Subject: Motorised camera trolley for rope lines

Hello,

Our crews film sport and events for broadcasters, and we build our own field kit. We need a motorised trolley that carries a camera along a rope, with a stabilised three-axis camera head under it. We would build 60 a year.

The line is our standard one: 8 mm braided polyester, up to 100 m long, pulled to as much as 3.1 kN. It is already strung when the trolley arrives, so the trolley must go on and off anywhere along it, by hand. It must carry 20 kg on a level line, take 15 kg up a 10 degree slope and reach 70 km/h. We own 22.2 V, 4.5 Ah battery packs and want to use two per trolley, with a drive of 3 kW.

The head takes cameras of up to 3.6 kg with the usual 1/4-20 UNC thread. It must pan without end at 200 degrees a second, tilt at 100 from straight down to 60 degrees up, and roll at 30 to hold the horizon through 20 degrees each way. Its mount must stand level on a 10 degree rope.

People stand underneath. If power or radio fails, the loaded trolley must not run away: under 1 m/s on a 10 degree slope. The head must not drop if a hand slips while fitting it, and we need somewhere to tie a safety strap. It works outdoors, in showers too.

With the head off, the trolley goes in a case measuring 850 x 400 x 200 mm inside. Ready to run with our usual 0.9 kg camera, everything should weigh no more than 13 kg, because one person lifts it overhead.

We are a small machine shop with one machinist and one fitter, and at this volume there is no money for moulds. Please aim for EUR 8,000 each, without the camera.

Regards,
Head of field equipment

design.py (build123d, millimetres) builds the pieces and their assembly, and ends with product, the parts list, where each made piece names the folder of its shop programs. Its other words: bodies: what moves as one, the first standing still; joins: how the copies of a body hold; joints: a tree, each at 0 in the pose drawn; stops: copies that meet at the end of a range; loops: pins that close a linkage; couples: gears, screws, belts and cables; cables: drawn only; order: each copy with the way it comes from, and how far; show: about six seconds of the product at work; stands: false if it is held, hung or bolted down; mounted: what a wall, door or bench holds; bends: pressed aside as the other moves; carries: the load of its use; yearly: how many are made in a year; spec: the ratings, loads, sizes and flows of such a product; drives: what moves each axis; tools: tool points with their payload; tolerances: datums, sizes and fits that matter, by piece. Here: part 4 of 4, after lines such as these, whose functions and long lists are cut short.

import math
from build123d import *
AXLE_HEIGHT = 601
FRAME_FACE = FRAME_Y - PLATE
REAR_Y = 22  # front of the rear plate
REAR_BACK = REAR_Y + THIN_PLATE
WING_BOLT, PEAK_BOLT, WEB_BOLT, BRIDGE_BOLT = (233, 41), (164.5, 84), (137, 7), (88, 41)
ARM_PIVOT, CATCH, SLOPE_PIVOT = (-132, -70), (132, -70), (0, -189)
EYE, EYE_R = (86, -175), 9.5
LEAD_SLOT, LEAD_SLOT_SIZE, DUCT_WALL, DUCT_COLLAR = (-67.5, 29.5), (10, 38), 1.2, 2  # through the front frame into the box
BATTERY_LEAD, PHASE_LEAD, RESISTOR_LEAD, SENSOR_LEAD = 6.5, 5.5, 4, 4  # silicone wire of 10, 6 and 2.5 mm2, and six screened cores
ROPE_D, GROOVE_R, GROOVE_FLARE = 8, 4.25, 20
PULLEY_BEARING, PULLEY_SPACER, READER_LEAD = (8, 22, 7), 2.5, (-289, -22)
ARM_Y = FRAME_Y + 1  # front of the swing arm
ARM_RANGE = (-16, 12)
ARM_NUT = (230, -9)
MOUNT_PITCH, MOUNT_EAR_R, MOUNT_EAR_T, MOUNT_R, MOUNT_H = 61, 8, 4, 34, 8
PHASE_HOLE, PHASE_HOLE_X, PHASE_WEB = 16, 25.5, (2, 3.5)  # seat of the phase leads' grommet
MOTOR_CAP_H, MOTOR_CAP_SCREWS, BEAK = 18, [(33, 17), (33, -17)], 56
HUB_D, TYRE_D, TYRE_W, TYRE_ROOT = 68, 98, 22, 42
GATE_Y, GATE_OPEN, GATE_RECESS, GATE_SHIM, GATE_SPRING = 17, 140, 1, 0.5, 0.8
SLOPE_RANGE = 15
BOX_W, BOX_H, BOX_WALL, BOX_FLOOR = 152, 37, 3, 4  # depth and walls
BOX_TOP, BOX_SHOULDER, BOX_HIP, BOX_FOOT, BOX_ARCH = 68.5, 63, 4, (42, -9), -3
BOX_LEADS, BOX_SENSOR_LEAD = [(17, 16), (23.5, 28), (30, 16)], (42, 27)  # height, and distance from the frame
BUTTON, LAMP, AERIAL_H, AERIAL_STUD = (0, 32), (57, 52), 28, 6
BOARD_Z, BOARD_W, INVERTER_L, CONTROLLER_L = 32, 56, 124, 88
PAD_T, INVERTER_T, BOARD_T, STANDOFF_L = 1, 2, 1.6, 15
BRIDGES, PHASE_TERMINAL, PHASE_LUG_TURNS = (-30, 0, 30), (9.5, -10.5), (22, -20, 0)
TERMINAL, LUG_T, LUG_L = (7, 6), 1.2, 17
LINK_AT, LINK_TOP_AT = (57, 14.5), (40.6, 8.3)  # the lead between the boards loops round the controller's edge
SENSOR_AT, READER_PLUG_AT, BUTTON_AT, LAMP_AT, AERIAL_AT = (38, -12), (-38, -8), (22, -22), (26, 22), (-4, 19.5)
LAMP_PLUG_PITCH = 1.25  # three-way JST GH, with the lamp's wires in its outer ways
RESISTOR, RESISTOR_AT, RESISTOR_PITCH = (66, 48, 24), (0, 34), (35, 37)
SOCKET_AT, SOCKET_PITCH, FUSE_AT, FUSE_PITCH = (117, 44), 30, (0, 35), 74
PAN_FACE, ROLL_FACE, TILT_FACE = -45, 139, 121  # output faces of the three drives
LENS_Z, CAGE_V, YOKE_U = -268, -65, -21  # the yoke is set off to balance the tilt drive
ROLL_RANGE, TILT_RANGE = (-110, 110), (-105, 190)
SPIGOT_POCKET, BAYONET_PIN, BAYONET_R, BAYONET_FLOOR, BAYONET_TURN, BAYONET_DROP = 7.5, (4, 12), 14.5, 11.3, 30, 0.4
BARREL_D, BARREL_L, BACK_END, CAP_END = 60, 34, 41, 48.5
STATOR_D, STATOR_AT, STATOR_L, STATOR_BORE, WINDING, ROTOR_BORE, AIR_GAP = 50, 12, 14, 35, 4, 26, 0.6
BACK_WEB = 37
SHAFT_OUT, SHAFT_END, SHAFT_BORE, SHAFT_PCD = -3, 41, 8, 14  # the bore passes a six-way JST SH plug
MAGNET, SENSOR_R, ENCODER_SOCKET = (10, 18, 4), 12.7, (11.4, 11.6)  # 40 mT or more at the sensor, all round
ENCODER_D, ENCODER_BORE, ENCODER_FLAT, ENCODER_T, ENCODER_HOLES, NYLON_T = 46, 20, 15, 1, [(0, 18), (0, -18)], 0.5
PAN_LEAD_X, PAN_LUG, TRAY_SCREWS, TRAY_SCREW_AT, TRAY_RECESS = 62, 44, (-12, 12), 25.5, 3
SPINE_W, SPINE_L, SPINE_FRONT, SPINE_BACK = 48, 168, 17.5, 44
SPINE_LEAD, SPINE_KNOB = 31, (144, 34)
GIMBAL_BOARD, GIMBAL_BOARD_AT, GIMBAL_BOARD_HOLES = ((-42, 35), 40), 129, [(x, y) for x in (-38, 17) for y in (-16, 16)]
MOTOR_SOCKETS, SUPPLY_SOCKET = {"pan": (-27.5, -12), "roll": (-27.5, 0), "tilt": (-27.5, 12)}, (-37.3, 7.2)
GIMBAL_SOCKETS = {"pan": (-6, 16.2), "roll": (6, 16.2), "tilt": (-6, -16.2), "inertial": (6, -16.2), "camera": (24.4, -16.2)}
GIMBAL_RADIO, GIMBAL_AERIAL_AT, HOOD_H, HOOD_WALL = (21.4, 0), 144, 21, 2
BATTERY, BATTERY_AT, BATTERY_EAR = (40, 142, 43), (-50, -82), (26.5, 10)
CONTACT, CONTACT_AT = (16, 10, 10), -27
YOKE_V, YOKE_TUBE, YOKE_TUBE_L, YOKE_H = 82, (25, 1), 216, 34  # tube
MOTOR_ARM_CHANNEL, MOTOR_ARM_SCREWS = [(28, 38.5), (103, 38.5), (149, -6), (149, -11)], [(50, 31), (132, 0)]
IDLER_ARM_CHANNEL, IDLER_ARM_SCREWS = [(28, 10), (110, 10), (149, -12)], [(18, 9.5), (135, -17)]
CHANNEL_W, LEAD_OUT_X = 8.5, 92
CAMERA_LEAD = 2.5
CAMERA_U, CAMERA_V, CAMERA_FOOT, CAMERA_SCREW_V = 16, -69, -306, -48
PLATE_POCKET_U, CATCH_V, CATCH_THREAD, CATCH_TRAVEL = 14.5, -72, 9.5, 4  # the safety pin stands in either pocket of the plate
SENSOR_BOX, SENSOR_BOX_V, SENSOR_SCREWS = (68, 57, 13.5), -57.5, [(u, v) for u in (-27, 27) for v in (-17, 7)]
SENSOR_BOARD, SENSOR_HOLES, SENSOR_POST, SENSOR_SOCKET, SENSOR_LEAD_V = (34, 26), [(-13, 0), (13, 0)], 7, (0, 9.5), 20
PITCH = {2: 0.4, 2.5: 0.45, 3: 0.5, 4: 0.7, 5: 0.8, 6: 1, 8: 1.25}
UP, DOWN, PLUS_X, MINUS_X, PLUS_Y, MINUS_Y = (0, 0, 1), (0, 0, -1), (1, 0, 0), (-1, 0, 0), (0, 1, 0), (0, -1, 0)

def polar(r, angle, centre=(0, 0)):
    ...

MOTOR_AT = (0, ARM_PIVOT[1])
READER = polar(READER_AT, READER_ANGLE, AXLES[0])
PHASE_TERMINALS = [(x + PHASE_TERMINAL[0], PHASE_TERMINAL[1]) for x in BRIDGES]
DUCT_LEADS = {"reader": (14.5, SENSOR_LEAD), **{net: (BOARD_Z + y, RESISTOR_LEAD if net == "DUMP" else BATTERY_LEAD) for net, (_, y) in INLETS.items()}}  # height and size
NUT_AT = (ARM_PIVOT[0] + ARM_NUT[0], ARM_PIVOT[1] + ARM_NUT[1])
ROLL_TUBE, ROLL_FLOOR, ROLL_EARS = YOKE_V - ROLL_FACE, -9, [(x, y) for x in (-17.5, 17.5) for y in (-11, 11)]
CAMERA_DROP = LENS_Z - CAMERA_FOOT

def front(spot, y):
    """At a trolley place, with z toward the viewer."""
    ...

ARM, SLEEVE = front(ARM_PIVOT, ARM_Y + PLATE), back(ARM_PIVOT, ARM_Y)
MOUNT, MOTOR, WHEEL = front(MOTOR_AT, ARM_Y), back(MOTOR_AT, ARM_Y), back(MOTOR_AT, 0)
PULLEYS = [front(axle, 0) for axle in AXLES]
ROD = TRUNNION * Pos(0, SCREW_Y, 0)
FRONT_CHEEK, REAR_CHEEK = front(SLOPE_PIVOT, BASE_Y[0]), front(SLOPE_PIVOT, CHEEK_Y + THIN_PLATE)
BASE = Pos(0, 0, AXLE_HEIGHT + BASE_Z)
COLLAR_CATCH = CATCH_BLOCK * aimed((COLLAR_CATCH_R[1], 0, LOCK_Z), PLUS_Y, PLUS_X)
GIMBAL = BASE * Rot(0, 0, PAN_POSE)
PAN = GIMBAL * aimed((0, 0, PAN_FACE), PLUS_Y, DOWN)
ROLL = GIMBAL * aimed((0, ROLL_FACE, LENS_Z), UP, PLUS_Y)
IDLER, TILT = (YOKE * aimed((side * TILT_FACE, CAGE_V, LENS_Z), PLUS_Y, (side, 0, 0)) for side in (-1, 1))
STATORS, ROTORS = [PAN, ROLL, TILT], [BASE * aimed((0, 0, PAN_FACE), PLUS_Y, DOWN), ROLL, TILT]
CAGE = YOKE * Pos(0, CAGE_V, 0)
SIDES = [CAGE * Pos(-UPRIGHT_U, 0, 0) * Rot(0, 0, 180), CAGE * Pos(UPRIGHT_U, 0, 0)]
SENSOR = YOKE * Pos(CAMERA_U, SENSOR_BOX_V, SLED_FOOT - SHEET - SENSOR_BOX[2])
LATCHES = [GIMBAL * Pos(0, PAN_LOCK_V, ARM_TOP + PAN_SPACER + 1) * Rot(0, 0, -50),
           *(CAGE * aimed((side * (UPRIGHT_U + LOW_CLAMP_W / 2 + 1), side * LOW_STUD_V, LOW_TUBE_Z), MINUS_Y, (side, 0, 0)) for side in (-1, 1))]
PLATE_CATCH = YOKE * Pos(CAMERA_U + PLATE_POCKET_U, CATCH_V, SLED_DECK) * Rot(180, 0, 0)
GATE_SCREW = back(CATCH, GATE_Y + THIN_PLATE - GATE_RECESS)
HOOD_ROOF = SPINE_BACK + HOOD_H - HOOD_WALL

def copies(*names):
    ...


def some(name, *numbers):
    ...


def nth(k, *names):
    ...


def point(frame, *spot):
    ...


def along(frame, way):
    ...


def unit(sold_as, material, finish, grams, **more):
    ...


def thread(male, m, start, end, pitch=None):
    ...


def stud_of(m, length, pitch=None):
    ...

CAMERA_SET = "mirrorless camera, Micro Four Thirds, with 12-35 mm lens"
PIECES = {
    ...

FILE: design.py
    "Power button": unit("latching panel push button 10 mm, drive on and stop, 24 V 1 A", "stainless steel", "white plastic", 6, threads=stud_of(10, 11, 0.75)),
    "Status lamp": unit("panel LED lamp 8 mm, 3.3 V 10 mA", "PC", "dark grey plastic", 1.5, threads=stud_of(8, 11, 0.75)),
    "Aerial": unit("stub aerial 868 MHz, M6 stud with coaxial lead", "TPU on brass", "#3a3a3c plastic", 8, threads=stud_of(6, AERIAL_STUD)),
    "Gimbal aerial": unit("self-adhesive foil aerial 2.4 GHz, 30 x 10, with coaxial lead and U.FL plug", "polyimide", "black plastic", 0.5),
    "Battery contact": unit("battery contact block with sprung pins, 16 x 10 x 10, 10 A", "PA6 with brass contacts", "black plastic", 3),
    "Gimbal battery": unit("lithium battery 4S 14.4 V 3.4 Ah in a hard case, with protection, thermistor and switch", "cells in PC", "black plastic", 350),
    "Camera body": unit(CAMERA_SET, "magnesium alloy", "black plastic", 560,
        threads=[thread(False, 6.35, (0, CAMERA_SCREW_V - CAMERA_V, -CAMERA_DROP), (0, CAMERA_SCREW_V - CAMERA_V, 7 - CAMERA_DROP), 1.27)]),
    "Camera lens": unit(CAMERA_SET, "PC and glass", "black plastic", 290),
    "Camera lens glass": unit(CAMERA_SET, "glass", "#1a2028 glass", 15),
}


def stator_side(k):
    return [*nth(k, "Stator stack", "Stator windings", "Front bearing outer ring", "Rear bearing outer ring", "Wave spring", "Drive back", "Drive cap"), *encoder(k),
    *some("Drive screw, thread lock", *range(4 * k - 3, 4 * k + 1))]


def rotor_side(k):
    return nth(k, "Drive shaft", "Rotor", "Front bearing inner ring", "Rear bearing inner ring", "Encoder magnet")


def encoder(k):
    return [f"Encoder board-{k}", *some("Board washer", 2 * k - 1, 2 * k), *some("Board screw, thread lock", 2 * k - 1, 2 * k)]


BODIES = {
    "rope": ["Rope-1"],
    "trolley": [*copies("Front frame", "Rear plate", "Frame spacer", "Lead duct", "Frame washer", "Frame bolt", "Frame nut", "Gate post", "Catch post", "Post screw, thread lock",
                        "Gate shim", "Gate spring", "Gate washer", "Gate post screw, thread lock", "Pulley axle", "Axle stud, thread lock",
                        "Pulley bearing inner ring", "Pulley spacer", "Axle nut", "Rope encoder reader", "Reader screw, thread lock", "Pack", "Outer strap", "Inner strap",
                        "Pack socket", "Pack plug",
                        "Fuse", "Socket screw, thread lock", "Control box", "Lead grommet", "Box screw, thread lock", "Thermal pad", "Inverter board", "Standoff", "Controller board",
                        "Sensor grommet", "Rear grommet", "Duct seal", "Braking resistor", "Resistor screw, thread lock", "Board spacer", "Power terminal", "Phase lug", "Resistor lug", "Battery lug",
                        "Terminal screw, thread lock", "Lid gasket",
                        "Controller screw, thread lock", "Box lid", "Lid screw, thread lock",
                        "Power button", "Button nut", "Status lamp", "Lamp nut", "Aerial", "Arm pin", "Slope pin", "Slope bolt", "Slope washer", "Slope spacer", "Slope lining",
                        "Knob washer", "Slope knob"), "Pin bush-1"],
    "left pulley": ["Pulley-1", "Rope encoder ring-1", *some("Pulley bearing outer ring", 1, 2)],
    "right pulley": ["Pulley-2", *some("Pulley bearing outer ring", 3, 4)],
    "gate": ["Gate-1"],
    "gate screw": ["Gate thumb screw-1"],
    "swing arm": [*copies("Swing arm", "Arm sleeve", "Arm bush", "Sleeve screw, thread lock", "Guide screw, thread lock", "Motor mount", "Phase grommet", "Mount screw, thread lock", "Travel motor stator",
                          "Travel motor windings", "Motor screw, thread lock", "Motor cap", "Motor cap screw, thread lock", "Skirt bearing inner ring"), "Pin bush-2", *encoder(4)],
    "drive wheel": [*copies("Travel motor bell", "Wheel hub", "Tyre", "Hub screw, thread lock", "Skirt bearing outer ring"), "Encoder magnet-4"],
    "trunnion": [*copies("Trunnion", "Trunnion circlip", "Thrust bearing housing washer"), "Thrust washer-1"],
    "tension screw": [*copies("Tension screw", "Thrust bearing shaft washer", "Thrust nut", "Tension grip"), "Thrust washer-2", "Set screw, thread lock-4"],
    "barrel nut": ["Barrel nut-1"],
    "base": [*copies("Front cheek", "Rear cheek", "Base", "Front cheek screw, thread lock", "Rear cheek screw, thread lock", "Mount spigot", "Spigot screw, thread lock", "Mount collar",
        "Bayonet pin", "Lock washer", "Lock screw", "Collar screw, thread lock", "Catch block", "Catch block screw, thread lock", "Collar catch body"), *rotor_side(1)],
    "pan frame": [*copies("Pan arm", "Pan arm cover", "Battery tray", "Tray screw, thread lock", "Tray insert", "Battery contact", "Gimbal battery", "Thumb screw", "Spine head",
        "Pan guide shim", "Pan guide screw, thread lock", "Pan lock spacer", "Pan lock washer", "Pan lock stud",
                          "Spine", "Spine cover", "Gimbal board", "Board cover", "Gimbal aerial"), *stator_side(1), *stator_side(2), "Latch lever-1", "Set screw, thread lock-1",
                          "Stop pin-1", "Cover grommet-1",
                  *some("Clamp screw, thread lock", 1, 2, 3, 4), *some("Cover screw, thread lock", *range(1, 9)), *some("Board washer", 9, 10, 11, 12), *some("Board screw, thread lock", 9, 10, 11, 12)],
    "yoke": [*copies("Roll clamp", "Roll cap", "Yoke dowel", "Yoke tube", "Motor arm", "Motor arm cover", "Idler arm", "Idler arm cover", "Arm pad", "Idler bearing outer ring"), *rotor_side(2), *stator_side(3),
        "Stop pin-2", "Cover grommet-2",
             *some("Clamp screw, thread lock", 5, 6, 7, 8), *some("Cover screw, thread lock", 9, 10, 11, 12), *some("Shaft screw, thread lock", 1, 2, 3, 4)],

    "cage": [*copies("Idler stub", "Idler bearing inner ring", "Tilt clamp", "Tilt clamp screw, thread lock", "Upright", "Upright screw, thread lock", "Foot", "Tube plug", "Cross tube", "Left top clamp",
        "Right top clamp", "Shoe clamp", "Low clamp", "Latch stud", "Latch washer", "Plate screw", "Plate catch body",
                     "Top lever", "Sled lever", "Lock lever", "Sled", "Camera plate", "Sensor box", "Sensor lid", "Inertial board", "Inertial board screw", "Sensor box screw, thread lock",
                     "Camera body", "Camera lens", "Camera lens glass", "Camera screw"), *rotor_side(3), *some("Latch lever", 2, 3), *some("Set screw, thread lock", 2, 3),
                     *some("Shaft screw, thread lock", *range(5, 13))],
    "plate catch": ["Plate catch pin-1"],
    "collar catch": ["Collar catch pin-1"],
}

LINKS = ["Pan arm-1", "Spine-1", "Motor arm-1"]
JOINS = [
    *[[f"Pulley bearing outer ring-{k}", f"Pulley-{(k + 1) // 2}", "press"] for k in (1, 2, 3, 4)],
    ["Rope encoder ring-1", "Pulley-1", "glue"], ["Tyre-1", "Wheel hub-1", "glue"], ["Encoder magnet-4", "Travel motor bell-1", "glue"],
    *[[bush, "Arm sleeve-1", "press"] for bush in copies("Arm bush")], ["Pin bush-1", "Front frame-1", "press"], ["Pin bush-2", "Swing arm-1", "press"],
    *[[f"{strap_name}-{k}", held, "tie"] for strap_name in ("Outer strap", "Inner strap") for k in (1, 2) for held in (f"Pack-{k}", "Rear plate-1")],  # drawn tight and shut by hook and loop
    *[join for k, link in enumerate(LINKS, 1) for join in (
        [f"Stator stack-{k}", link, "glue"], [f"Front bearing outer ring-{k}", link, "press"], [f"Rotor-{k}", f"Drive shaft-{k}", "glue"], [f"Encoder magnet-{k}", f"Drive shaft-{k}", "glue"],
        [f"Front bearing inner ring-{k}", f"Drive shaft-{k}", "press"], [f"Rear bearing inner ring-{k}", f"Drive shaft-{k}", "press"])],
    ["Stop pin-1", "Spine-1", "press"], ["Stop pin-2", "Motor arm-1", "press"], ["Battery contact-1", "Battery tray-1", "glue"], ["Gimbal aerial-1", "Board cover-1", "glue"],
    *[[insert, "Battery tray-1", "press"] for insert in copies("Tray insert")],  # knurled inserts, melted in
    ["Roll clamp-1", "Yoke tube-1", "clamp"], ["Motor arm-1", "Yoke tube-1", "glue"], ["Idler arm-1", "Yoke tube-1", "glue"], ["Arm pad-1", "Idler arm-1", "glue"],
    ["Idler bearing outer ring-1", "Idler arm-1", "press"], ["Roll cap-1", "Yoke tube-1", "clamp"], *[[pin, "Mount collar-1", "press"] for pin in copies("Bayonet pin")],
    *[[pin, held, "press"] for pin, held in zip(copies("Yoke dowel"), ("Idler arm-1", "Motor arm-1", "Roll clamp-1"))],
    *[join for k, top in ((1, "Left top clamp-1"), (2, "Right top clamp-1")) for join in (
        [f"Tilt clamp-{k}", f"Upright-{k}", "clamp"], [top, f"Upright-{k}", "clamp"], [f"Low clamp-{k}", f"Upright-{k}", "clamp"], [top, "Cross tube-1", "glue"], [f"Foot-{k}", f"Upright-{k}", "glue"],
        [f"Tube plug-{k}", f"Upright-{k}", "press"], [f"Low clamp-{k}", "Cross tube-2", "glue"], [f"Low clamp-{k}", "Cross tube-3", "glue"])],
    *[[ring_name, panel, "snap"] for ring_name, panel in zip(copies("Lead grommet", "Sensor grommet", "Rear grommet", "Cover grommet", "Phase grommet"),
        [*4 * ["Control box-1"], *2 * ["Rear plate-1"], "Pan arm cover-1", "Idler arm cover-1", "Motor mount-1"])],  # squeezed through their holes
    ["Sled-1", "Cross tube-2", "clamp"], ["Tension grip-1", "Tension screw-1", "glue"], ["Trunnion circlip-1", "Trunnion-1", "snap"],
    ["Lead duct-1", "Front frame-1", "glue"], ["Duct seal-1", "Lead duct-1", "glue"], *[[terminal, "Inverter board-1", "solder"] for terminal in copies("Power terminal")],
]


def hinge(name, on, moves, frame, way=UP, **more):
    return {"name": name, "type": "hinge", "on": on, "moves": moves, "at": point(frame, 0, 0, 0), "axis": along(frame, way), **more}


def screw_travel(arm_angle):
    """How far the barrel nut runs up the tension screw when the arm stands at this angle."""
    nut = polar(math.hypot(*ARM_NUT), math.degrees(math.atan2(ARM_NUT[1], ARM_NUT[0])) + arm_angle, ARM_PIVOT)
    return math.dist(nut, EYE) - math.dist(NUT_AT, EYE)


# The trolley runs the whole 100 m line between the controller's end points, and the rope's bends run with it.
TRAVEL, GATE_RELEASE = (-280, 280), 720
NUT_TRAVEL = [screw_travel(a) for a in ARM_RANGE]
JOINTS = [
    # The trolley lifts off only with its wheel wound down and its gate open
    {"name": "travel", "type": "slide", "on": "rope", "moves": "trolley", "at": point(WHEEL, 0, -TYRE_ROOT - ROPE_D / 2, 0), "axis": list(PLUS_X), "range": list(TRAVEL), "lifts_off": True},
    hinge("left pulley", "trolley", "left pulley", PULLEYS[0]),
    hinge("right pulley", "trolley", "right pulley", PULLEYS[1]),
    hinge("gate screw", "trolley", "gate screw", GATE_SCREW, type="screw", pitch=PITCH[6], range=[0, 11 * 360], comes_out=True),
    hinge("gate", "trolley", "gate", front(WEB_BOLT, GATE_Y), range=[0, GATE_OPEN], after={"gate screw": GATE_RELEASE}, holds_by=["Gate thumb screw-1", "Gate-1"]),
    hinge("swing arm", "trolley", "swing arm", ARM, range=list(ARM_RANGE)),
    hinge("drive wheel", "swing arm", "drive wheel", WHEEL),
    hinge("trunnion", "trolley", "trunnion", ROD, PLUS_Y),
    hinge("tension", "trunnion", "tension screw", ROD, UP, range=[round(-360 * t / PITCH[6]) for t in NUT_TRAVEL[::-1]], holds_by=["Tension screw-1", "Barrel nut-1"]),
    {"name": "barrel nut", "type": "slide", "on": "trunnion", "moves": "barrel nut", "at": point(ROD, 0, 0, math.dist(NUT_AT, EYE)), "axis": along(ROD, UP), "range": NUT_TRAVEL},
    hinge("slope", "trolley", "base", FRONT_CHEEK, range=[-SLOPE_RANGE, SLOPE_RANGE], holds_by=["Slope knob-1", "Front cheek-1"]),
    hinge("pan", "base", "pan frame", PAN, DOWN),
    hinge("roll", "pan frame", "yoke", ROLL, range=list(ROLL_RANGE)),  # between its stops; the controller uses 25 degrees each way
    hinge("tilt", "yoke", "cage", TILT, range=list(TILT_RANGE)),
    hinge("plate catch", "cage", "plate catch", PLATE_CATCH, type="slide", range=[0, CATCH_TRAVEL], holds_by=["Plate catch body-1", "Plate catch pin-1"]),  # its spring is inside
    hinge("collar catch", "base", "collar catch", COLLAR_CATCH, type="slide", range=[0, CATCH_TRAVEL], holds_by=["Collar catch body-1", "Collar catch pin-1"]),
]


def lead(d, *runs, bend=None):
    """A cable along the corners of its runs, (body, frame, corner, ...), with the corners rounded."""
    corners = [(body, (frame * Pos(*spot)).position) for body, frame, *spots in runs for spot in spots]
    legs = [b[1] - a[1] for a, b in zip(corners, corners[1:])]
    stations = [(*corners[0], legs[0])]
    for (body, p), a, b in zip(corners[1:], legs, legs[1:]):
        reach = min(a.length / 2, b.length / 2, (bend or 4 * d) * math.tan(math.radians(a.get_angle(b)) / 2))
        stations += [(body, p - a.normalized() * reach, a), (body, p + b.normalized() * reach, b)]
    stations.append((*corners[-1], legs[-1]))
    kept = [s for s, after in zip(stations, stations[1:] + [None]) if not after or (after[1] - s[1]).length > 0.5]
    return {"d": d, "finish": "black rubber", "through": [[body, [round(v, 2) for v in p], [round(v, 3) for v in way.normalized()]] for body, p, way in kept]}


AXLE_LINE = Pos(0, 0, AXLE_HEIGHT)
SOCKET_Y, INVERTER_Y, CONTROLLER_Y = REAR_BACK + 8.5, FRAME_FACE - BOX_FLOOR - PAD_T - INVERTER_T, FRAME_FACE - BOX_FLOOR - PAD_T - INVERTER_T - STANDOFF_L - BOARD_T
SOCKET_IN = SOCKET_AT[0] - 11


def on_trolley(*spots):
    return ("trolley", AXLE_LINE, *spots)


def pack_lead(side, k):
    x, y = SOCKET_AT[0] + 4.5 * k, 66 - 4.5 * k
    return lead(BATTERY_LEAD, on_trolley((side * x, REAR_BACK + 6, SOCKET_AT[1] - 34), (side * x, REAR_BACK + 6, -24), (side * x, y, -24), (side * x, y, 12), (side * 148.5, y, 12)))


def over(board_y, spot, *heights):
    """Places above a spot of a board in the control box."""
    return [(spot[0], board_y - h, BOARD_Z + spot[1]) for h in heights]


def from_inlet(net, *way):
    """From the barrel of its lug out through the duct."""
    z, d = DUCT_LEADS[net]
    return lead(d, on_trolley((LEAD_SLOT[0], INVERTER_Y - TERMINAL[1] + 1, z), (LEAD_SLOT[0], -12, z), *way))


def from_bridge(k, z):
    """From the barrel of its lug, past the other terminals at the height z."""
    y = INVERTER_Y - TERMINAL[1] - 3
    start, end = (polar(r, PHASE_LUG_TURNS[k], PHASE_TERMINALS[k]) for r in (LUG_L - 7, LUG_L + 2))
    return [(start[0], y, BOARD_Z + start[1]), (end[0], y, BOARD_Z + end[1]), *[(x, y, z) for x in (end[0] + 9, 50) if end[0] < 45]]


def to_motor(d, start, grommet_at, reach, y, beak, *end):
    z, wall_y = grommet_at[0], FRAME_FACE - grommet_at[1]
    return lead(d, on_trolley(*start, (69, wall_y, z), (BOX_W / 2 + 6, wall_y, z), (reach - 8, wall_y, z - 2), (reach + 6, y, z - 42)),
                ("swing arm", AXLE_LINE, (reach - 22, y, MOTOR_AT[1] + 14 + beak), (BEAK + 6, y, MOTOR_AT[1] + beak), *end), bend=60)


def from_encoder(z):
    """Out of the socket of an encoder board that lies at this height."""
    return [(ENCODER_SOCKET[0] + x, ENCODER_SOCKET[1], z + NYLON_T + ENCODER_T + 1.5) for x in (0, 7.5)]


def from_drive(y):
    """The ways out of a drive for its encoder lead and its motor lead, up to the mouth of its notch."""
    return [*from_encoder(BACK_WEB), (21, y, BACK_WEB + 2.4), (27, y, BACK_WEB + 2)], [(18.8, 0, STATOR_AT + STATOR_L + WINDING), (21.6, 0, BACK_WEB + 2)]


def through_shaft(x, y, side):
    """From a drive's notch over its encoder into its hollow shaft."""
    return [(31, side, BACK_WEB + 2), (22, side, BACK_WEB + 2), (15, side, CAP_END - 3.4 + x / 2), (x, y, CAP_END - 3.4 + x / 2), (x, y, SHAFT_END - 8)]


def to_board(y, spot):
    """Through the spine's back, and over the gimbal board into a socket."""
    return [(82.5, y, 33), (86, y, SPINE_BACK + 16), *[(GIMBAL_BOARD_AT + spot[0], spot[1], SPINE_BACK + h) for h in (16, NYLON_T + BOARD_T)]]


def down_spine(d, x, y, loop_z, start, end):
    """Along the pan arm, with a loop that gives way to the balance slide, and through the spine's head to the gimbal board."""
    loop = [(px, py, loop_z + 0.8 * k) for k, (px, py) in enumerate(((84, -11), (122, -11), (122, 11), (100, 11), (100, -11), (124, -11)))]
    return lead(d, ("pan frame", PAN, *start, *loop, (140, y, loop[-1][2]), (ROLL_FACE + SPINE_LEAD + x, y, 24 + x)),
                ("pan frame", ROLL, (140, y, SPINE_LEAD + x), (120, end[0][1], 26 + x), (end[0][0], end[0][1], 26 + x), *end[1:]), bend=11)


def along_yoke(d, spot, x, y, side, hand, *end):
    """From the gimbal board through the roll shaft and the yoke tube into the right arm (hand 1) or the left one."""
    frame, under, path = (TILT, -1, MOTOR_ARM_CHANNEL) if hand > 0 else (IDLER, 1, IDLER_ARM_CHANNEL)
    depth = under * (4 + 2 * side)
    return lead(d, ("pan frame", ROLL, *to_board(side, spot)[::-1], (60, side, 36), *through_shaft(x, y, side)),
                ("yoke", ROLL, (x, y, ROLL_TUBE + 2), (x, hand * 40, ROLL_TUBE)), ("yoke", frame, (path[-1][0], depth, -26), *[(px, depth, pz) for px, pz in path[:0:-1][:3] if pz != -11]), *end)


# Supply rails and what they feed
#   44.4 V, 68 A (80 A fuse): two packs in series -> anti-spark plugs -> fuse -> inverter board -> three phase leads -> travel motor.
#     The motor gives 0.095 N m an ampere. At a rope radius of 46 mm that is 60 N at 29 A and 150 N at 72 A, and 70 km/h takes 4040 rpm. The packs' plugs are the main switch.
#     It brakes by regeneration. Over 54 V (full packs, a tripped pack, a blown fuse) the chopper switches in the 1 ohm braking resistor, which takes 2.9 kW.
#   12 V, 0.6 A from the inverter's step-down: chopper driver, and by the board lead the controller's 3.3 V, 0.3 A for its processor, radio, lamp and both encoders.
#   Controller inputs: travel encoder (sensor lead), rope encoder (reader lead), aerial.
#     No two of its JST GH plugs are alike: board lead 15 ways, sensor 6, reader 4, lamp 3, stop button 2.
#   The gate drivers get their 12 V through the stop button and a switch that the running processor holds. Without it the bridge is off, and three hold transistors short the phases.
#     Their gate charge comes from the link, which the turning motor feeds, so they need no pack. The trolley stops, and creeps down a 15 degree rope at under 0.2 m/s, 0.5 with 20 kg.
#   14.4 V, 4 A lasting: gimbal battery with its switch -> contact block -> gimbal board -> three motor drivers -> pan, roll and tilt motor leads.
#     Each motor gives 0.42 N m at 1.2 A, and 0.87 N m at its driver's 2.5 A peak. The battery turns with the pan frame, so no lead crosses the pan axis.
#   3.3 V, 0.3 A on the gimbal board: processor, radio with its aerial, three encoder leads, inertial board lead and camera lead.
PAN_OUT, ROLL_OUT, TILT_OUT = (from_drive(y) for y in (3, 4.8, 3))
RESISTOR_END, FUSE_END, LINK_Y = (RESISTOR_AT[0] - RESISTOR[0] / 2, REAR_Y - RESISTOR[2] / 2), (FUSE_PITCH / 2 - 5, REAR_BACK + 12), CONTROLLER_Y - 2.1
SUPPLY_Z, SENSOR_LEAD_Z = SPINE_BACK + NYLON_T + BOARD_T + 1, SENSOR_BOX[2] - 1.2
CABLES = [
    *[pack_lead(side, k) for side in (-1, 1) for k in (-1, 1)],
    lead(BATTERY_LEAD, on_trolley((SOCKET_IN, SOCKET_Y, 38), (94, SOCKET_Y + 3, 38), (60, FUSE_END[1], FUSE_AT[1]), (*FUSE_END, FUSE_AT[1]))),
    lead(BATTERY_LEAD, on_trolley(*[(side * x, SOCKET_Y, z) for side in (1, -1) for x, z in ((SOCKET_IN, 50), (90, 54), (70, 56))[::side]])),
    from_inlet("VBAT", (-67, 12, 34.5), (-67, 42, 34.5), (-FUSE_END[0], FUSE_END[1], FUSE_AT[1] - 4)),
    from_inlet("GND", (-67, 12, 41.5), (-67, 42, 41.5), (-SOCKET_IN, SOCKET_Y, 38)),
    from_inlet("DUMP", (LEAD_SLOT[0], RESISTOR_END[1], 23), (*RESISTOR_END, RESISTOR_AT[1] - 6)),
    lead(RESISTOR_LEAD, on_trolley((*RESISTOR_END, RESISTOR_AT[1] + 6), (-60.5, RESISTOR_END[1], 40), (-60.5, FUSE_END[1], 40), (-FUSE_END[0], FUSE_END[1], FUSE_AT[1] + 4))),
    *[to_motor(PHASE_LEAD, from_bridge(k, z), at, reach, y, beak, *[(PHASE_HOLE_X + end[0], depth, MOTOR_AT[1] + end[1]) for depth in (y, ARM_Y + 7)])
      for k, z, at, reach, y, beak, end in zip((1, 2, 0), (14.2, 21.5, 30), BOX_LEADS, (108, 114, 121), (-40.2, -46, -40.2), (2.8, -2.8, -2.8), ((1.6, 2.8), (-3.2, 0), (1.6, -2.8)))],
    to_motor(SENSOR_LEAD, [*over(CONTROLLER_Y, SENSOR_AT, 0, 10), (54, CONTROLLER_Y - 9, 36)], BOX_SENSOR_LEAD, 160, -47, 3,
             (36, -47, MOTOR_AT[1] + 7), *[(x, ARM_Y - h, MOTOR_AT[1] + z) for x, z, h in from_encoder(MOUNT_H)[::-1]]),
    lead(SENSOR_LEAD, on_trolley((READER[0] + 8.2, 15, READER[1] + 5.7), (READER_LEAD[0], 13, READER_LEAD[1]), (READER_LEAD[0], REAR_BACK + 5, READER_LEAD[1]), (-292, REAR_BACK + 6, 16), (-262, REAR_BACK + 4, 20),
                                 (-150, REAR_BACK + 4, 31), (-136, 44, 30), (-96, 44, 20), (-61, 48, 26), (-61, 34, 35), (-61, 14, 35), (-60, -2, 14),
                                 *[(LEAD_SLOT[0], y, DUCT_LEADS["reader"][0]) for y in (-18, CONTROLLER_Y - 10)], *over(CONTROLLER_Y, READER_PLUG_AT, 10, 0))),
    lead(3, on_trolley(*over(INVERTER_Y, LINK_AT, 0, INVERTER_Y - LINK_Y), *[(x, LINK_Y, BOARD_Z + LINK_TOP_AT[1]) for x in (CONTROLLER_L / 2 + 3, LINK_TOP_AT[0])])),
    *[lead(1.2, on_trolley((BUTTON[0] + k, -65, BUTTON[1]), (BUTTON[0] + k, -62.5, BUTTON[1] - 2), (10 + k, -63, 24),
        *over(CONTROLLER_Y, (BUTTON_AT[0] + 0.65 * k, BUTTON_AT[1]), 10, 0))) for k in (-1, 1)],
    *[lead(1.2, on_trolley((LAMP[0] + k, -65, LAMP[1]), (LAMP[0] + k, -62, LAMP[1] + 3), (46, -66, LAMP[1] + 3 + k), *over(CONTROLLER_Y, (LAMP_AT[0] + LAMP_PLUG_PITCH * k, LAMP_AT[1]), 10, 0))) for k in (-1, 1)],
    lead(1.2, on_trolley((0, FRAME_FACE - AERIAL_H, BOX_TOP - AERIAL_STUD), (0, FRAME_FACE - AERIAL_H, 57), *over(CONTROLLER_Y, AERIAL_AT, 4.4, 0))),
    lead(1.2, ("pan frame", ROLL, *[(GIMBAL_BOARD_AT + GIMBAL_RADIO[0] + x, y, SPINE_BACK + h) for x, y, h in ((5, -6, NYLON_T + BOARD_T), (5, -6, 9), (5, 10, 9), (-6, 10, 11))],
        (GIMBAL_AERIAL_AT, 10, HOOD_ROOF - 0.5))),
    down_spine(3, 2.5, 0, 16, [*[(BATTERY_AT[0] + v, 0, PAN_FACE - BATTERY_AT[1] + 7) for v in (CONTACT_AT + CONTACT[1] / 2, 9)], (-32, 0, CAP_END + 2.5), (40, 0, CAP_END + 3), (PAN_LEAD_X, 0, CAP_END + 4),
                               (PAN_LEAD_X, 0, 20)], [(x, SUPPLY_SOCKET[1], SUPPLY_Z) for x in (81, 81, GIMBAL_BOARD_AT + SUPPLY_SOCKET[0])]),
    down_spine(2, -2, 2.5, 24, [*PAN_OUT[0], (36, 3, BACK_WEB + 2), (56, 6, 30), (72, 6, 26)], to_board(11, GIMBAL_SOCKETS["pan"])),
    down_spine(2, -2, -2.5, 31, [*PAN_OUT[1], (36, -1, BACK_WEB + 2), (56, -6, 33)], to_board(-9, MOTOR_SOCKETS["pan"])),
    lead(2, ("pan frame", ROLL, *ROLL_OUT[0], (40, 4.8, BACK_WEB + 2), (60, 13.2, 34), *to_board(13.2, GIMBAL_SOCKETS["roll"]))),
    lead(2, ("pan frame", ROLL, *ROLL_OUT[1], (40, 1, BACK_WEB + 2), (60, 1, 33), *to_board(1, MOTOR_SOCKETS["roll"]))),
    along_yoke(2, MOTOR_SOCKETS["tilt"], 1.5, 1.5, 2.9, 1, ("yoke", TILT, (50, -6, 38.5), (34, 0, BACK_WEB + 2), *TILT_OUT[1][::-1])),
    along_yoke(2, GIMBAL_SOCKETS["tilt"], -1.5, -1.5, -2.9, 1, ("yoke", TILT, (50, 0, 38.5), (34, 3, BACK_WEB + 2), *TILT_OUT[0][::-1])),
    along_yoke(2, GIMBAL_SOCKETS["inertial"], 1.5, -1.5, -4.8, 1, ("yoke", TILT, (50, 3, 38.5), *through_shaft(0, 0, -3)),
               # straight through the fixed upright, then free, with slack for the low clamps and the sled
               ("cage", SIDES[1], (-13, 0, LENS_Z), (-14, 18, LENS_Z), (-16, 34, -292), (-20, 2, -310), (-18, 16, -330), (-20, 4, -348), (-24, 20, -366)),
               ("cage", SENSOR, (50, SENSOR_LEAD_V, SENSOR_LEAD_Z), (24, SENSOR_LEAD_V, SENSOR_LEAD_Z), *[(SENSOR_SOCKET[0], v, SENSOR_POST + BOARD_T + 1.5) for v in (23, SENSOR_SOCKET[1])])),
    # Outside the idler arm the camera lead hangs free, 230 mm long, where the tilt range takes 190 at most.
    along_yoke(CAMERA_LEAD, GIMBAL_SOCKETS["camera"], -1.5, 1.5, -1, -1, ("yoke", IDLER, (LEAD_OUT_X, 6, 10), (LEAD_OUT_X, YOKE_H / 2 + 9, 10)),
               ("cage", CAGE, (-112, 24, -330), (-98, 14, -308), (-82, 12, -340), (-66, 20, -336), (-66, 22, -314), (-90, 34, -310), (-90, 34, -278), (CAMERA_U - 90, 34, -278))),
]


def put(what, way=None, travel=30, **more):
    return {"put": [what] if isinstance(what, str) else what, **({"from": list(way), "travel": travel} if way else {}), **more}


def group(name, *steps):
    return {"group": name, "steps": list(steps)}


def rings(name, k=1):
    return nth(k, f"{name} bearing inner ring", f"{name} bearing outer ring")


def encoder_steps(k, way):
    return [put(f"Encoder magnet-{k}", way), put(encoder(k)[1:3], way), put(encoder(k)[0], way), put(encoder(k)[3:], way)]


def drive_steps(k):
    """One gimbal drive, built into its link from the back."""
    way = along(STATORS[k - 1], UP)
    return [put(rings("Front", k), way, 50), put(nth(k, "Stator stack", "Stator windings"), way, 50),
            group(f"rotor {k}", put(f"Drive shaft-{k}"), put(f"Rotor-{k}", way, 40), put(rings("Rear", k), way)), put(f"@rotor {k}", way, 60),
            put(f"Wave spring-{k}", way), put(f"Drive back-{k}", way), *encoder_steps(k, way), put(f"Drive cap-{k}", way), put(some("Drive screw, thread lock", *range(4 * k - 3, 4 * k + 1)), way)]


def latch_steps(k, stud, washer):
    way = along(LATCHES[k - 1], UP)
    return [put(washer, way), group(f"latch {k}", put(f"Latch lever-{k}"), put(stud, way, 50), put(f"Set screw, thread lock-{k}", along(LATCHES[k - 1], MINUS_X))), put(f"@latch {k}", way, 50)]


RIGHT, LEFT, REARWARD, FORWARD = (along(GIMBAL, way) for way in (PLUS_X, MINUS_X, PLUS_Y, MINUS_Y))
ROD_DOWN = along(ROD, DOWN)
CAGE_STEPS = [
    group("low rails", put("Sled-1"), put(copies("Plate catch body", "Plate catch pin"), DOWN, 60), put("Sensor lid-1", DOWN),
          group("sensor", put("Sensor box-1"), put("Inertial board-1", UP), put(copies("Inertial board screw"), UP)), put("@sensor", DOWN), put(copies("Sensor box screw, thread lock"), DOWN),
          put(some("Cross tube", 2, 3), RIGHT, 160), put(copies("Sled lever"), FORWARD), put("Low clamp-1", LEFT), put("Low clamp-2", RIGHT)),
    put("@low rails"), put(copies("Upright"), UP, 60), put(copies("Foot"), DOWN),
    *latch_steps(2, "Latch stud-1", "Latch washer-1"), *latch_steps(3, "Latch stud-2", "Latch washer-2"),
]
ORDER = [
    put("Front frame-1"),
    put("Control box-1", MINUS_Y), *[put(ring, PLUS_X) for ring in (*copies("Lead grommet"), "Sensor grommet-1")],
    put(copies("Box screw, thread lock"), PLUS_Y), put("Lead duct-1", PLUS_Y), put("Aerial-1", UP),
    put("Pin bush-1", PLUS_Y), put("Trunnion-1", MINUS_Y, 40), put("Trunnion circlip-1", PLUS_Y),
    group("drive arm", put("Swing arm-1"), put(copies("Guide screw, thread lock"), MINUS_Y), put("Pin bush-2", PLUS_Y), put("Barrel nut-1", MINUS_Y),
          put("Arm sleeve-1", PLUS_Y), put(copies("Sleeve screw, thread lock"), PLUS_Y, 50), put("Arm bush-1", MINUS_Y), put("Arm bush-2", PLUS_Y),
          group("mount", put("Motor mount-1"), put("Phase grommet-1", MINUS_Y)),
          group("motor", put([*copies("Travel motor stator", "Travel motor windings", "Travel motor bell"), *rings("Skirt")]), put("@mount", MINUS_Y), put(copies("Motor screw, thread lock"), MINUS_Y),
                *encoder_steps(4, MINUS_Y)),
          put("@motor", MINUS_Y, 100), put(copies("Mount screw, thread lock"), MINUS_Y),
          group("wheel", put("Wheel hub-1"), put("Tyre-1", MINUS_Y)), put("@wheel", PLUS_Y, 80), put(copies("Hub screw, thread lock"), PLUS_Y)),
    put("@drive arm", PLUS_Y, 50), put("Arm pin-1", PLUS_Y, 60), put("Frame washer-8", PLUS_Y), put("Frame bolt-8", PLUS_Y, 85), put("Frame nut-10", MINUS_Y),
    put("Motor cap-1", MINUS_Y), put(copies("Motor cap screw, thread lock"), MINUS_Y),
    put("Thrust washer-1", PLUS_Y), put(copies("Thrust bearing housing washer", "Thrust bearing shaft washer"), PLUS_Y), put("Thrust nut-1", PLUS_Y), put("Thrust nut-2", PLUS_Y),
    put("Tension screw-1", ROD_DOWN, 190), put("Thrust washer-2", ROD_DOWN), put("Tension grip-1", ROD_DOWN), put("Set screw, thread lock-4", PLUS_Y),
    put(["Gate post-1", "Catch post-1"], PLUS_Y), put(copies("Post screw, thread lock"), MINUS_Y), put("Gate shim-1", PLUS_Y), put("Gate spring-1", PLUS_Y), put("Gate shim-2", PLUS_Y),
    put("Gate-1", PLUS_Y), put("Gate washer-1", PLUS_Y), put("Gate thumb screw-1", PLUS_Y),
    *[step for k in (1, 2) for step in (group(f"axle {k}", put(f"Pulley axle-{k}"), put(f"Axle stud, thread lock-{k}", MINUS_Y)), put(f"@axle {k}", PLUS_Y))], put(some("Frame nut", 8, 9), MINUS_Y),
    *[step for k in (1, 2) for step in (
        group(f"pulley {k}", put(f"Pulley-{k}"), put(rings("Pulley", 2 * k), MINUS_Y), put(f"Pulley spacer-{2 * k - 1}", PLUS_Y), put(rings("Pulley", 2 * k - 1), PLUS_Y),
              *([put("Rope encoder ring-1", PLUS_Y)] if k == 1 else [])),
        put(f"@pulley {k}", PLUS_Y, 40), put(f"Pulley spacer-{2 * k}", PLUS_Y), put(f"Axle nut-{k}", PLUS_Y))],
    put(copies("Frame spacer"), PLUS_Y),
    group("rear plate", put("Rear plate-1"), put(["Sensor grommet-2", "Rear grommet-1"], PLUS_Y), put("Rope encoder reader-1", MINUS_Y), put(copies("Reader screw, thread lock"), PLUS_Y),
          put("Braking resistor-1", MINUS_Y), put(copies("Resistor screw, thread lock"), MINUS_Y),
          *[put(nth(k, "Pack socket", "Pack plug"), PLUS_Y) for k in (1, 2)], put("Fuse-1", PLUS_Y), put(copies("Socket screw, thread lock"), PLUS_Y)),
    put("@rear plate", PLUS_Y, 60), put(copies("Frame washer")[:7], PLUS_Y), put(copies("Frame bolt")[:7], PLUS_Y, 85), put(copies("Frame nut")[:7], MINUS_Y),
    put("Gate post screw, thread lock-1", PLUS_Y),
    put("Thermal pad-1", MINUS_Y, 45), put(copies("Board spacer"), MINUS_Y, 45),
    group("inverter", put("Inverter board-1"), put(copies("Power terminal"), MINUS_Y)), put("@inverter", MINUS_Y, 45), put(copies("Standoff"), MINUS_Y, 45),
    put(copies("Phase lug", "Resistor lug", "Battery lug"), MINUS_Y, 45), put(copies("Terminal screw, thread lock"), MINUS_Y, 45), put("Duct seal-1", in_place="poured"),
    put("Controller board-1", MINUS_Y), put(copies("Controller screw, thread lock"), MINUS_Y), put("Lid gasket-1", MINUS_Y),
    group("lid", put("Box lid-1"), put(["Power button-1", "Status lamp-1"], MINUS_Y), put(["Button nut-1", "Lamp nut-1"], PLUS_Y)), put("@lid", MINUS_Y), put(copies("Lid screw, thread lock"), MINUS_Y),
    group("base", put("Base-1"), put("Mount spigot-1", DOWN), put(copies("Spigot screw, thread lock"), DOWN),
          put("Catch block-1", DOWN), put(copies("Catch block screw, thread lock"), UP), put(copies("Collar catch body", "Collar catch pin"), along(COLLAR_CATCH, UP)),
          put("Front cheek-1", MINUS_Y), put(copies("Front cheek screw, thread lock"), MINUS_Y),
          put("Slope pin-1", MINUS_Y, 100), put("Rear cheek-1", PLUS_Y), put(copies("Rear cheek screw, thread lock"), PLUS_Y)),
    put("@base", DOWN, 130), put("Slope washer-1", PLUS_Y), put("Slope bolt-1", PLUS_Y, 120), put("Frame nut-11", MINUS_Y),
    *[put(copy, MINUS_X, 50) for copy in ("Slope spacer-1", "Slope lining-1", "Slope lining-2", "Knob washer-1")], put("Slope knob-1", path=[[0, 26, 0], [-60, 0, 0]]),
    put(copies("Pack"), PLUS_Y), put(copies("Outer strap", "Inner strap"), in_place="wound"),
    group("gimbal",
          put("Spine-1"), put("Stop pin-1", FORWARD), *drive_steps(2),
          put(some("Board washer", 9, 10, 11, 12), REARWARD), put("Gimbal board-1", REARWARD), put(some("Board screw, thread lock", 9, 10, 11, 12), REARWARD),
          group("hood", put("Board cover-1"), put("Gimbal aerial-1", FORWARD)), put("@hood", REARWARD, 40),
          put("Thumb screw-3", along(ROLL, MINUS_Y)), put("Thumb screw-4", along(ROLL, PLUS_Y)), put("Spine cover-1", FORWARD), put(some("Cover screw, thread lock", 5, 6, 7, 8), FORWARD),
          put("Spine head-1", UP), put(some("Clamp screw, thread lock", 1, 2, 3, 4), UP, 50),
          put("Roll clamp-1", FORWARD), put("Yoke dowel-3", FORWARD), put(some("Shaft screw, thread lock", 1, 2, 3, 4), FORWARD, 80),
          group("yoke", put("Yoke tube-1"), put("Motor arm-1", RIGHT), put("Idler arm-1", LEFT), put(some("Yoke dowel", 1, 2), REARWARD),
                put("Stop pin-2", LEFT), *drive_steps(3), put("Tilt clamp-2", LEFT), put(some("Shaft screw, thread lock", 5, 6, 7, 8), LEFT, 50), put(rings("Idler"), LEFT), put("Arm pad-1", LEFT),
                group("idler", put("Tilt clamp-1"), put("Idler stub-1", LEFT), put(some("Shaft screw, thread lock", 9, 10, 11, 12), RIGHT, 50)), put("@idler", RIGHT)),
          put("@yoke", FORWARD), put("Roll cap-1", FORWARD), put(some("Clamp screw, thread lock", 5, 6, 7, 8), FORWARD),
          put(["Motor arm cover-1", "Idler arm cover-1"], DOWN), put("Cover grommet-2", DOWN), put(some("Cover screw, thread lock", 9, 10, 11, 12), DOWN),
          group("cage", *CAGE_STEPS), put("@cage", DOWN, 140), put(copies("Upright screw, thread lock"), FORWARD), put(copies("Tilt clamp screw, thread lock"), FORWARD),
          group("top rail", put("Cross tube-1"), put("Shoe clamp-1", LEFT, 70), put("Lock lever-1", REARWARD), put("Left top clamp-1", LEFT), put("Right top clamp-1", RIGHT)),
          put("@top rail", UP, 50), put(copies("Top lever"), FORWARD), put(copies("Tube plug"), UP, 20),
          group("pan arm", put("Pan arm-1"), *drive_steps(1), put("Pan arm cover-1", DOWN), put("Cover grommet-1", DOWN), put(some("Cover screw, thread lock", 1, 2, 3, 4), DOWN),
                put("Mount collar-1", UP), put(copies("Collar screw, thread lock"), UP, 40), put("Bayonet pin-1", MINUS_X), put("Bayonet pin-2", PLUS_X),
                group("tray", put("Battery tray-1"), put(copies("Tray insert"), FORWARD), put("Battery contact-1", UP)), put("@tray", FORWARD), put(copies("Tray screw, thread lock"), FORWARD, 150)),
          put("Pan guide shim-1", UP), put("@pan arm", UP, 50), put("Pan guide screw, thread lock-1", UP, 50), put("Pan lock spacer-1", UP), *latch_steps(1, "Pan lock stud-1", "Pan lock washer-1"),
          put("Gimbal battery-1", FORWARD, 150), put(some("Thumb screw", 1, 2), FORWARD),
          group("camera", put(["Camera body-1", "Camera lens-1", "Camera lens glass-1"]), put("Camera plate-1", DOWN), put("Camera screw-1", DOWN)),
          put("@camera", FORWARD, 130, aside={"Plate catch pin-1": [0, 0, -CATCH_TRAVEL]}), put("Plate screw-1", RIGHT, 10)),
    put("@gimbal", DOWN, turn={"at": point(BASE, 0, 0, 0), "axis": list(UP), "angle": -BAYONET_TURN}, aside={"Collar catch pin-1": [CATCH_TRAVEL * v for v in along(COLLAR_CATCH, UP)]}),
    *[put(f"{name}-{k}", way) for k, way in ((1, MINUS_Y), (2, PLUS_Y)) for name in ("Lock washer", "Lock screw")],
    put("Rope-1", in_place="threaded"),  # it is laid in from behind, through the open gate
]

product = {
    "name": "Cable cam robot: rope trolley with three-axis camera gimbal",
    "yearly": 60,
    "pieces": PIECES,
    "bodies": BODIES,
    "joins": JOINS,
    "joints": JOINTS,
    "stops": [{"joint": "swing arm", "at": at, "between": ["Motor mount-1", "Front frame-1"]} for at in ARM_RANGE]
             + [{"joint": "slope", "at": at, "between": ["Front cheek-1", "Slope knob-1"]} for at in (-SLOPE_RANGE, SLOPE_RANGE)]
             + [{"joint": "roll", "at": at, "between": ["Roll clamp-1", "Stop pin-1"]} for at in ROLL_RANGE]
             + [{"joint": "tilt", "at": at, "between": ["Tilt clamp-2", "Stop pin-2"]} for at in TILT_RANGE]
             + [{"joint": "gate", "at": 0, "between": ["Gate-1", "Gate thumb screw-1"]}],
    "loops": [{"between": ["barrel nut", "swing arm"], "at": point(ROD, 0, 0, math.dist(NUT_AT, EYE)), "axis": list(PLUS_Y)}],
    "couples": [
        {"follows": "barrel nut", "drive": "tension", "ratio": -PITCH[6] / 360, "between": ["Barrel nut-1", "Tension screw-1"]},
        *[{"follows": joint, "drive": "travel", "between": [wheel, "Rope-1"], "friction": True} for joint, wheel in (("left pulley", "Pulley-1"), ("right pulley", "Pulley-2"), ("drive wheel", "Tyre-1"))],
    ],
    "bends": [["Rope-1", wheel] for wheel in ("Pulley-1", "Pulley-2", "Tyre-1")],
    "drives": [
        {"joint": "travel", "by": ["Travel motor stator-1", "Travel motor bell-1"], "rated": 60, "peak": 150, "speed": 19444},
        *[{"joint": joint, "by": nth(k, "Stator stack", "Rotor"), "rated": 0.42, "peak": 0.87, "speed": speed} for k, joint, speed in ((1, "pan", 200), (2, "roll", 30), (3, "tilt", 100))],
    ],
    "tools": [{"on": "Camera body-1", "at": point(CAGE, CAMERA_U, 0, LENS_Z), "payload_kg": 3.6}],  # the gimbal's; the base carries 20 kg
    "carries": [{"on": ["Base-1"], "newtons": 200}],
    "tolerances": {"together": [["Yoke tube", "Motor arm"], ["Yoke tube", "Idler arm"]]},
    "cables": CABLES,
    "order": ORDER,
    "show": [
        {"move": {"travel": 200, "pan": -55, "tilt": 25}, "seconds": 1.8},
        {"move": {"travel": 60, "pan": -25, "roll": 25, "tilt": 70}, "seconds": 1.2},
        {"move": {"travel": -100, "pan": 60, "roll": -25, "tilt": -20}, "seconds": 1.8},
        {"move": {"travel": 0, "pan": 0, "roll": 0, "tilt": 0}, "seconds": 1.2},
    ],
    "stands": False,
    "mounted": ["Rope-1"],
    # Loads: a rope tensioned to 3.1 kN with the wheel wound fully up, and 20 kg on the base.
    "spec": {"grams": 5048 + 2 * 700 + 2300 + 250 + 350 + 865 + 56, "volts": 44.4, "watts": 3000, "use": "outdoor",
             "loads": [{"on": "Tyre-1", "newtons": 850, "way": list(DOWN)}, *[{"on": pulley, "newtons": 560, "way": list(UP)} for pulley in copies("Pulley")]]},
}
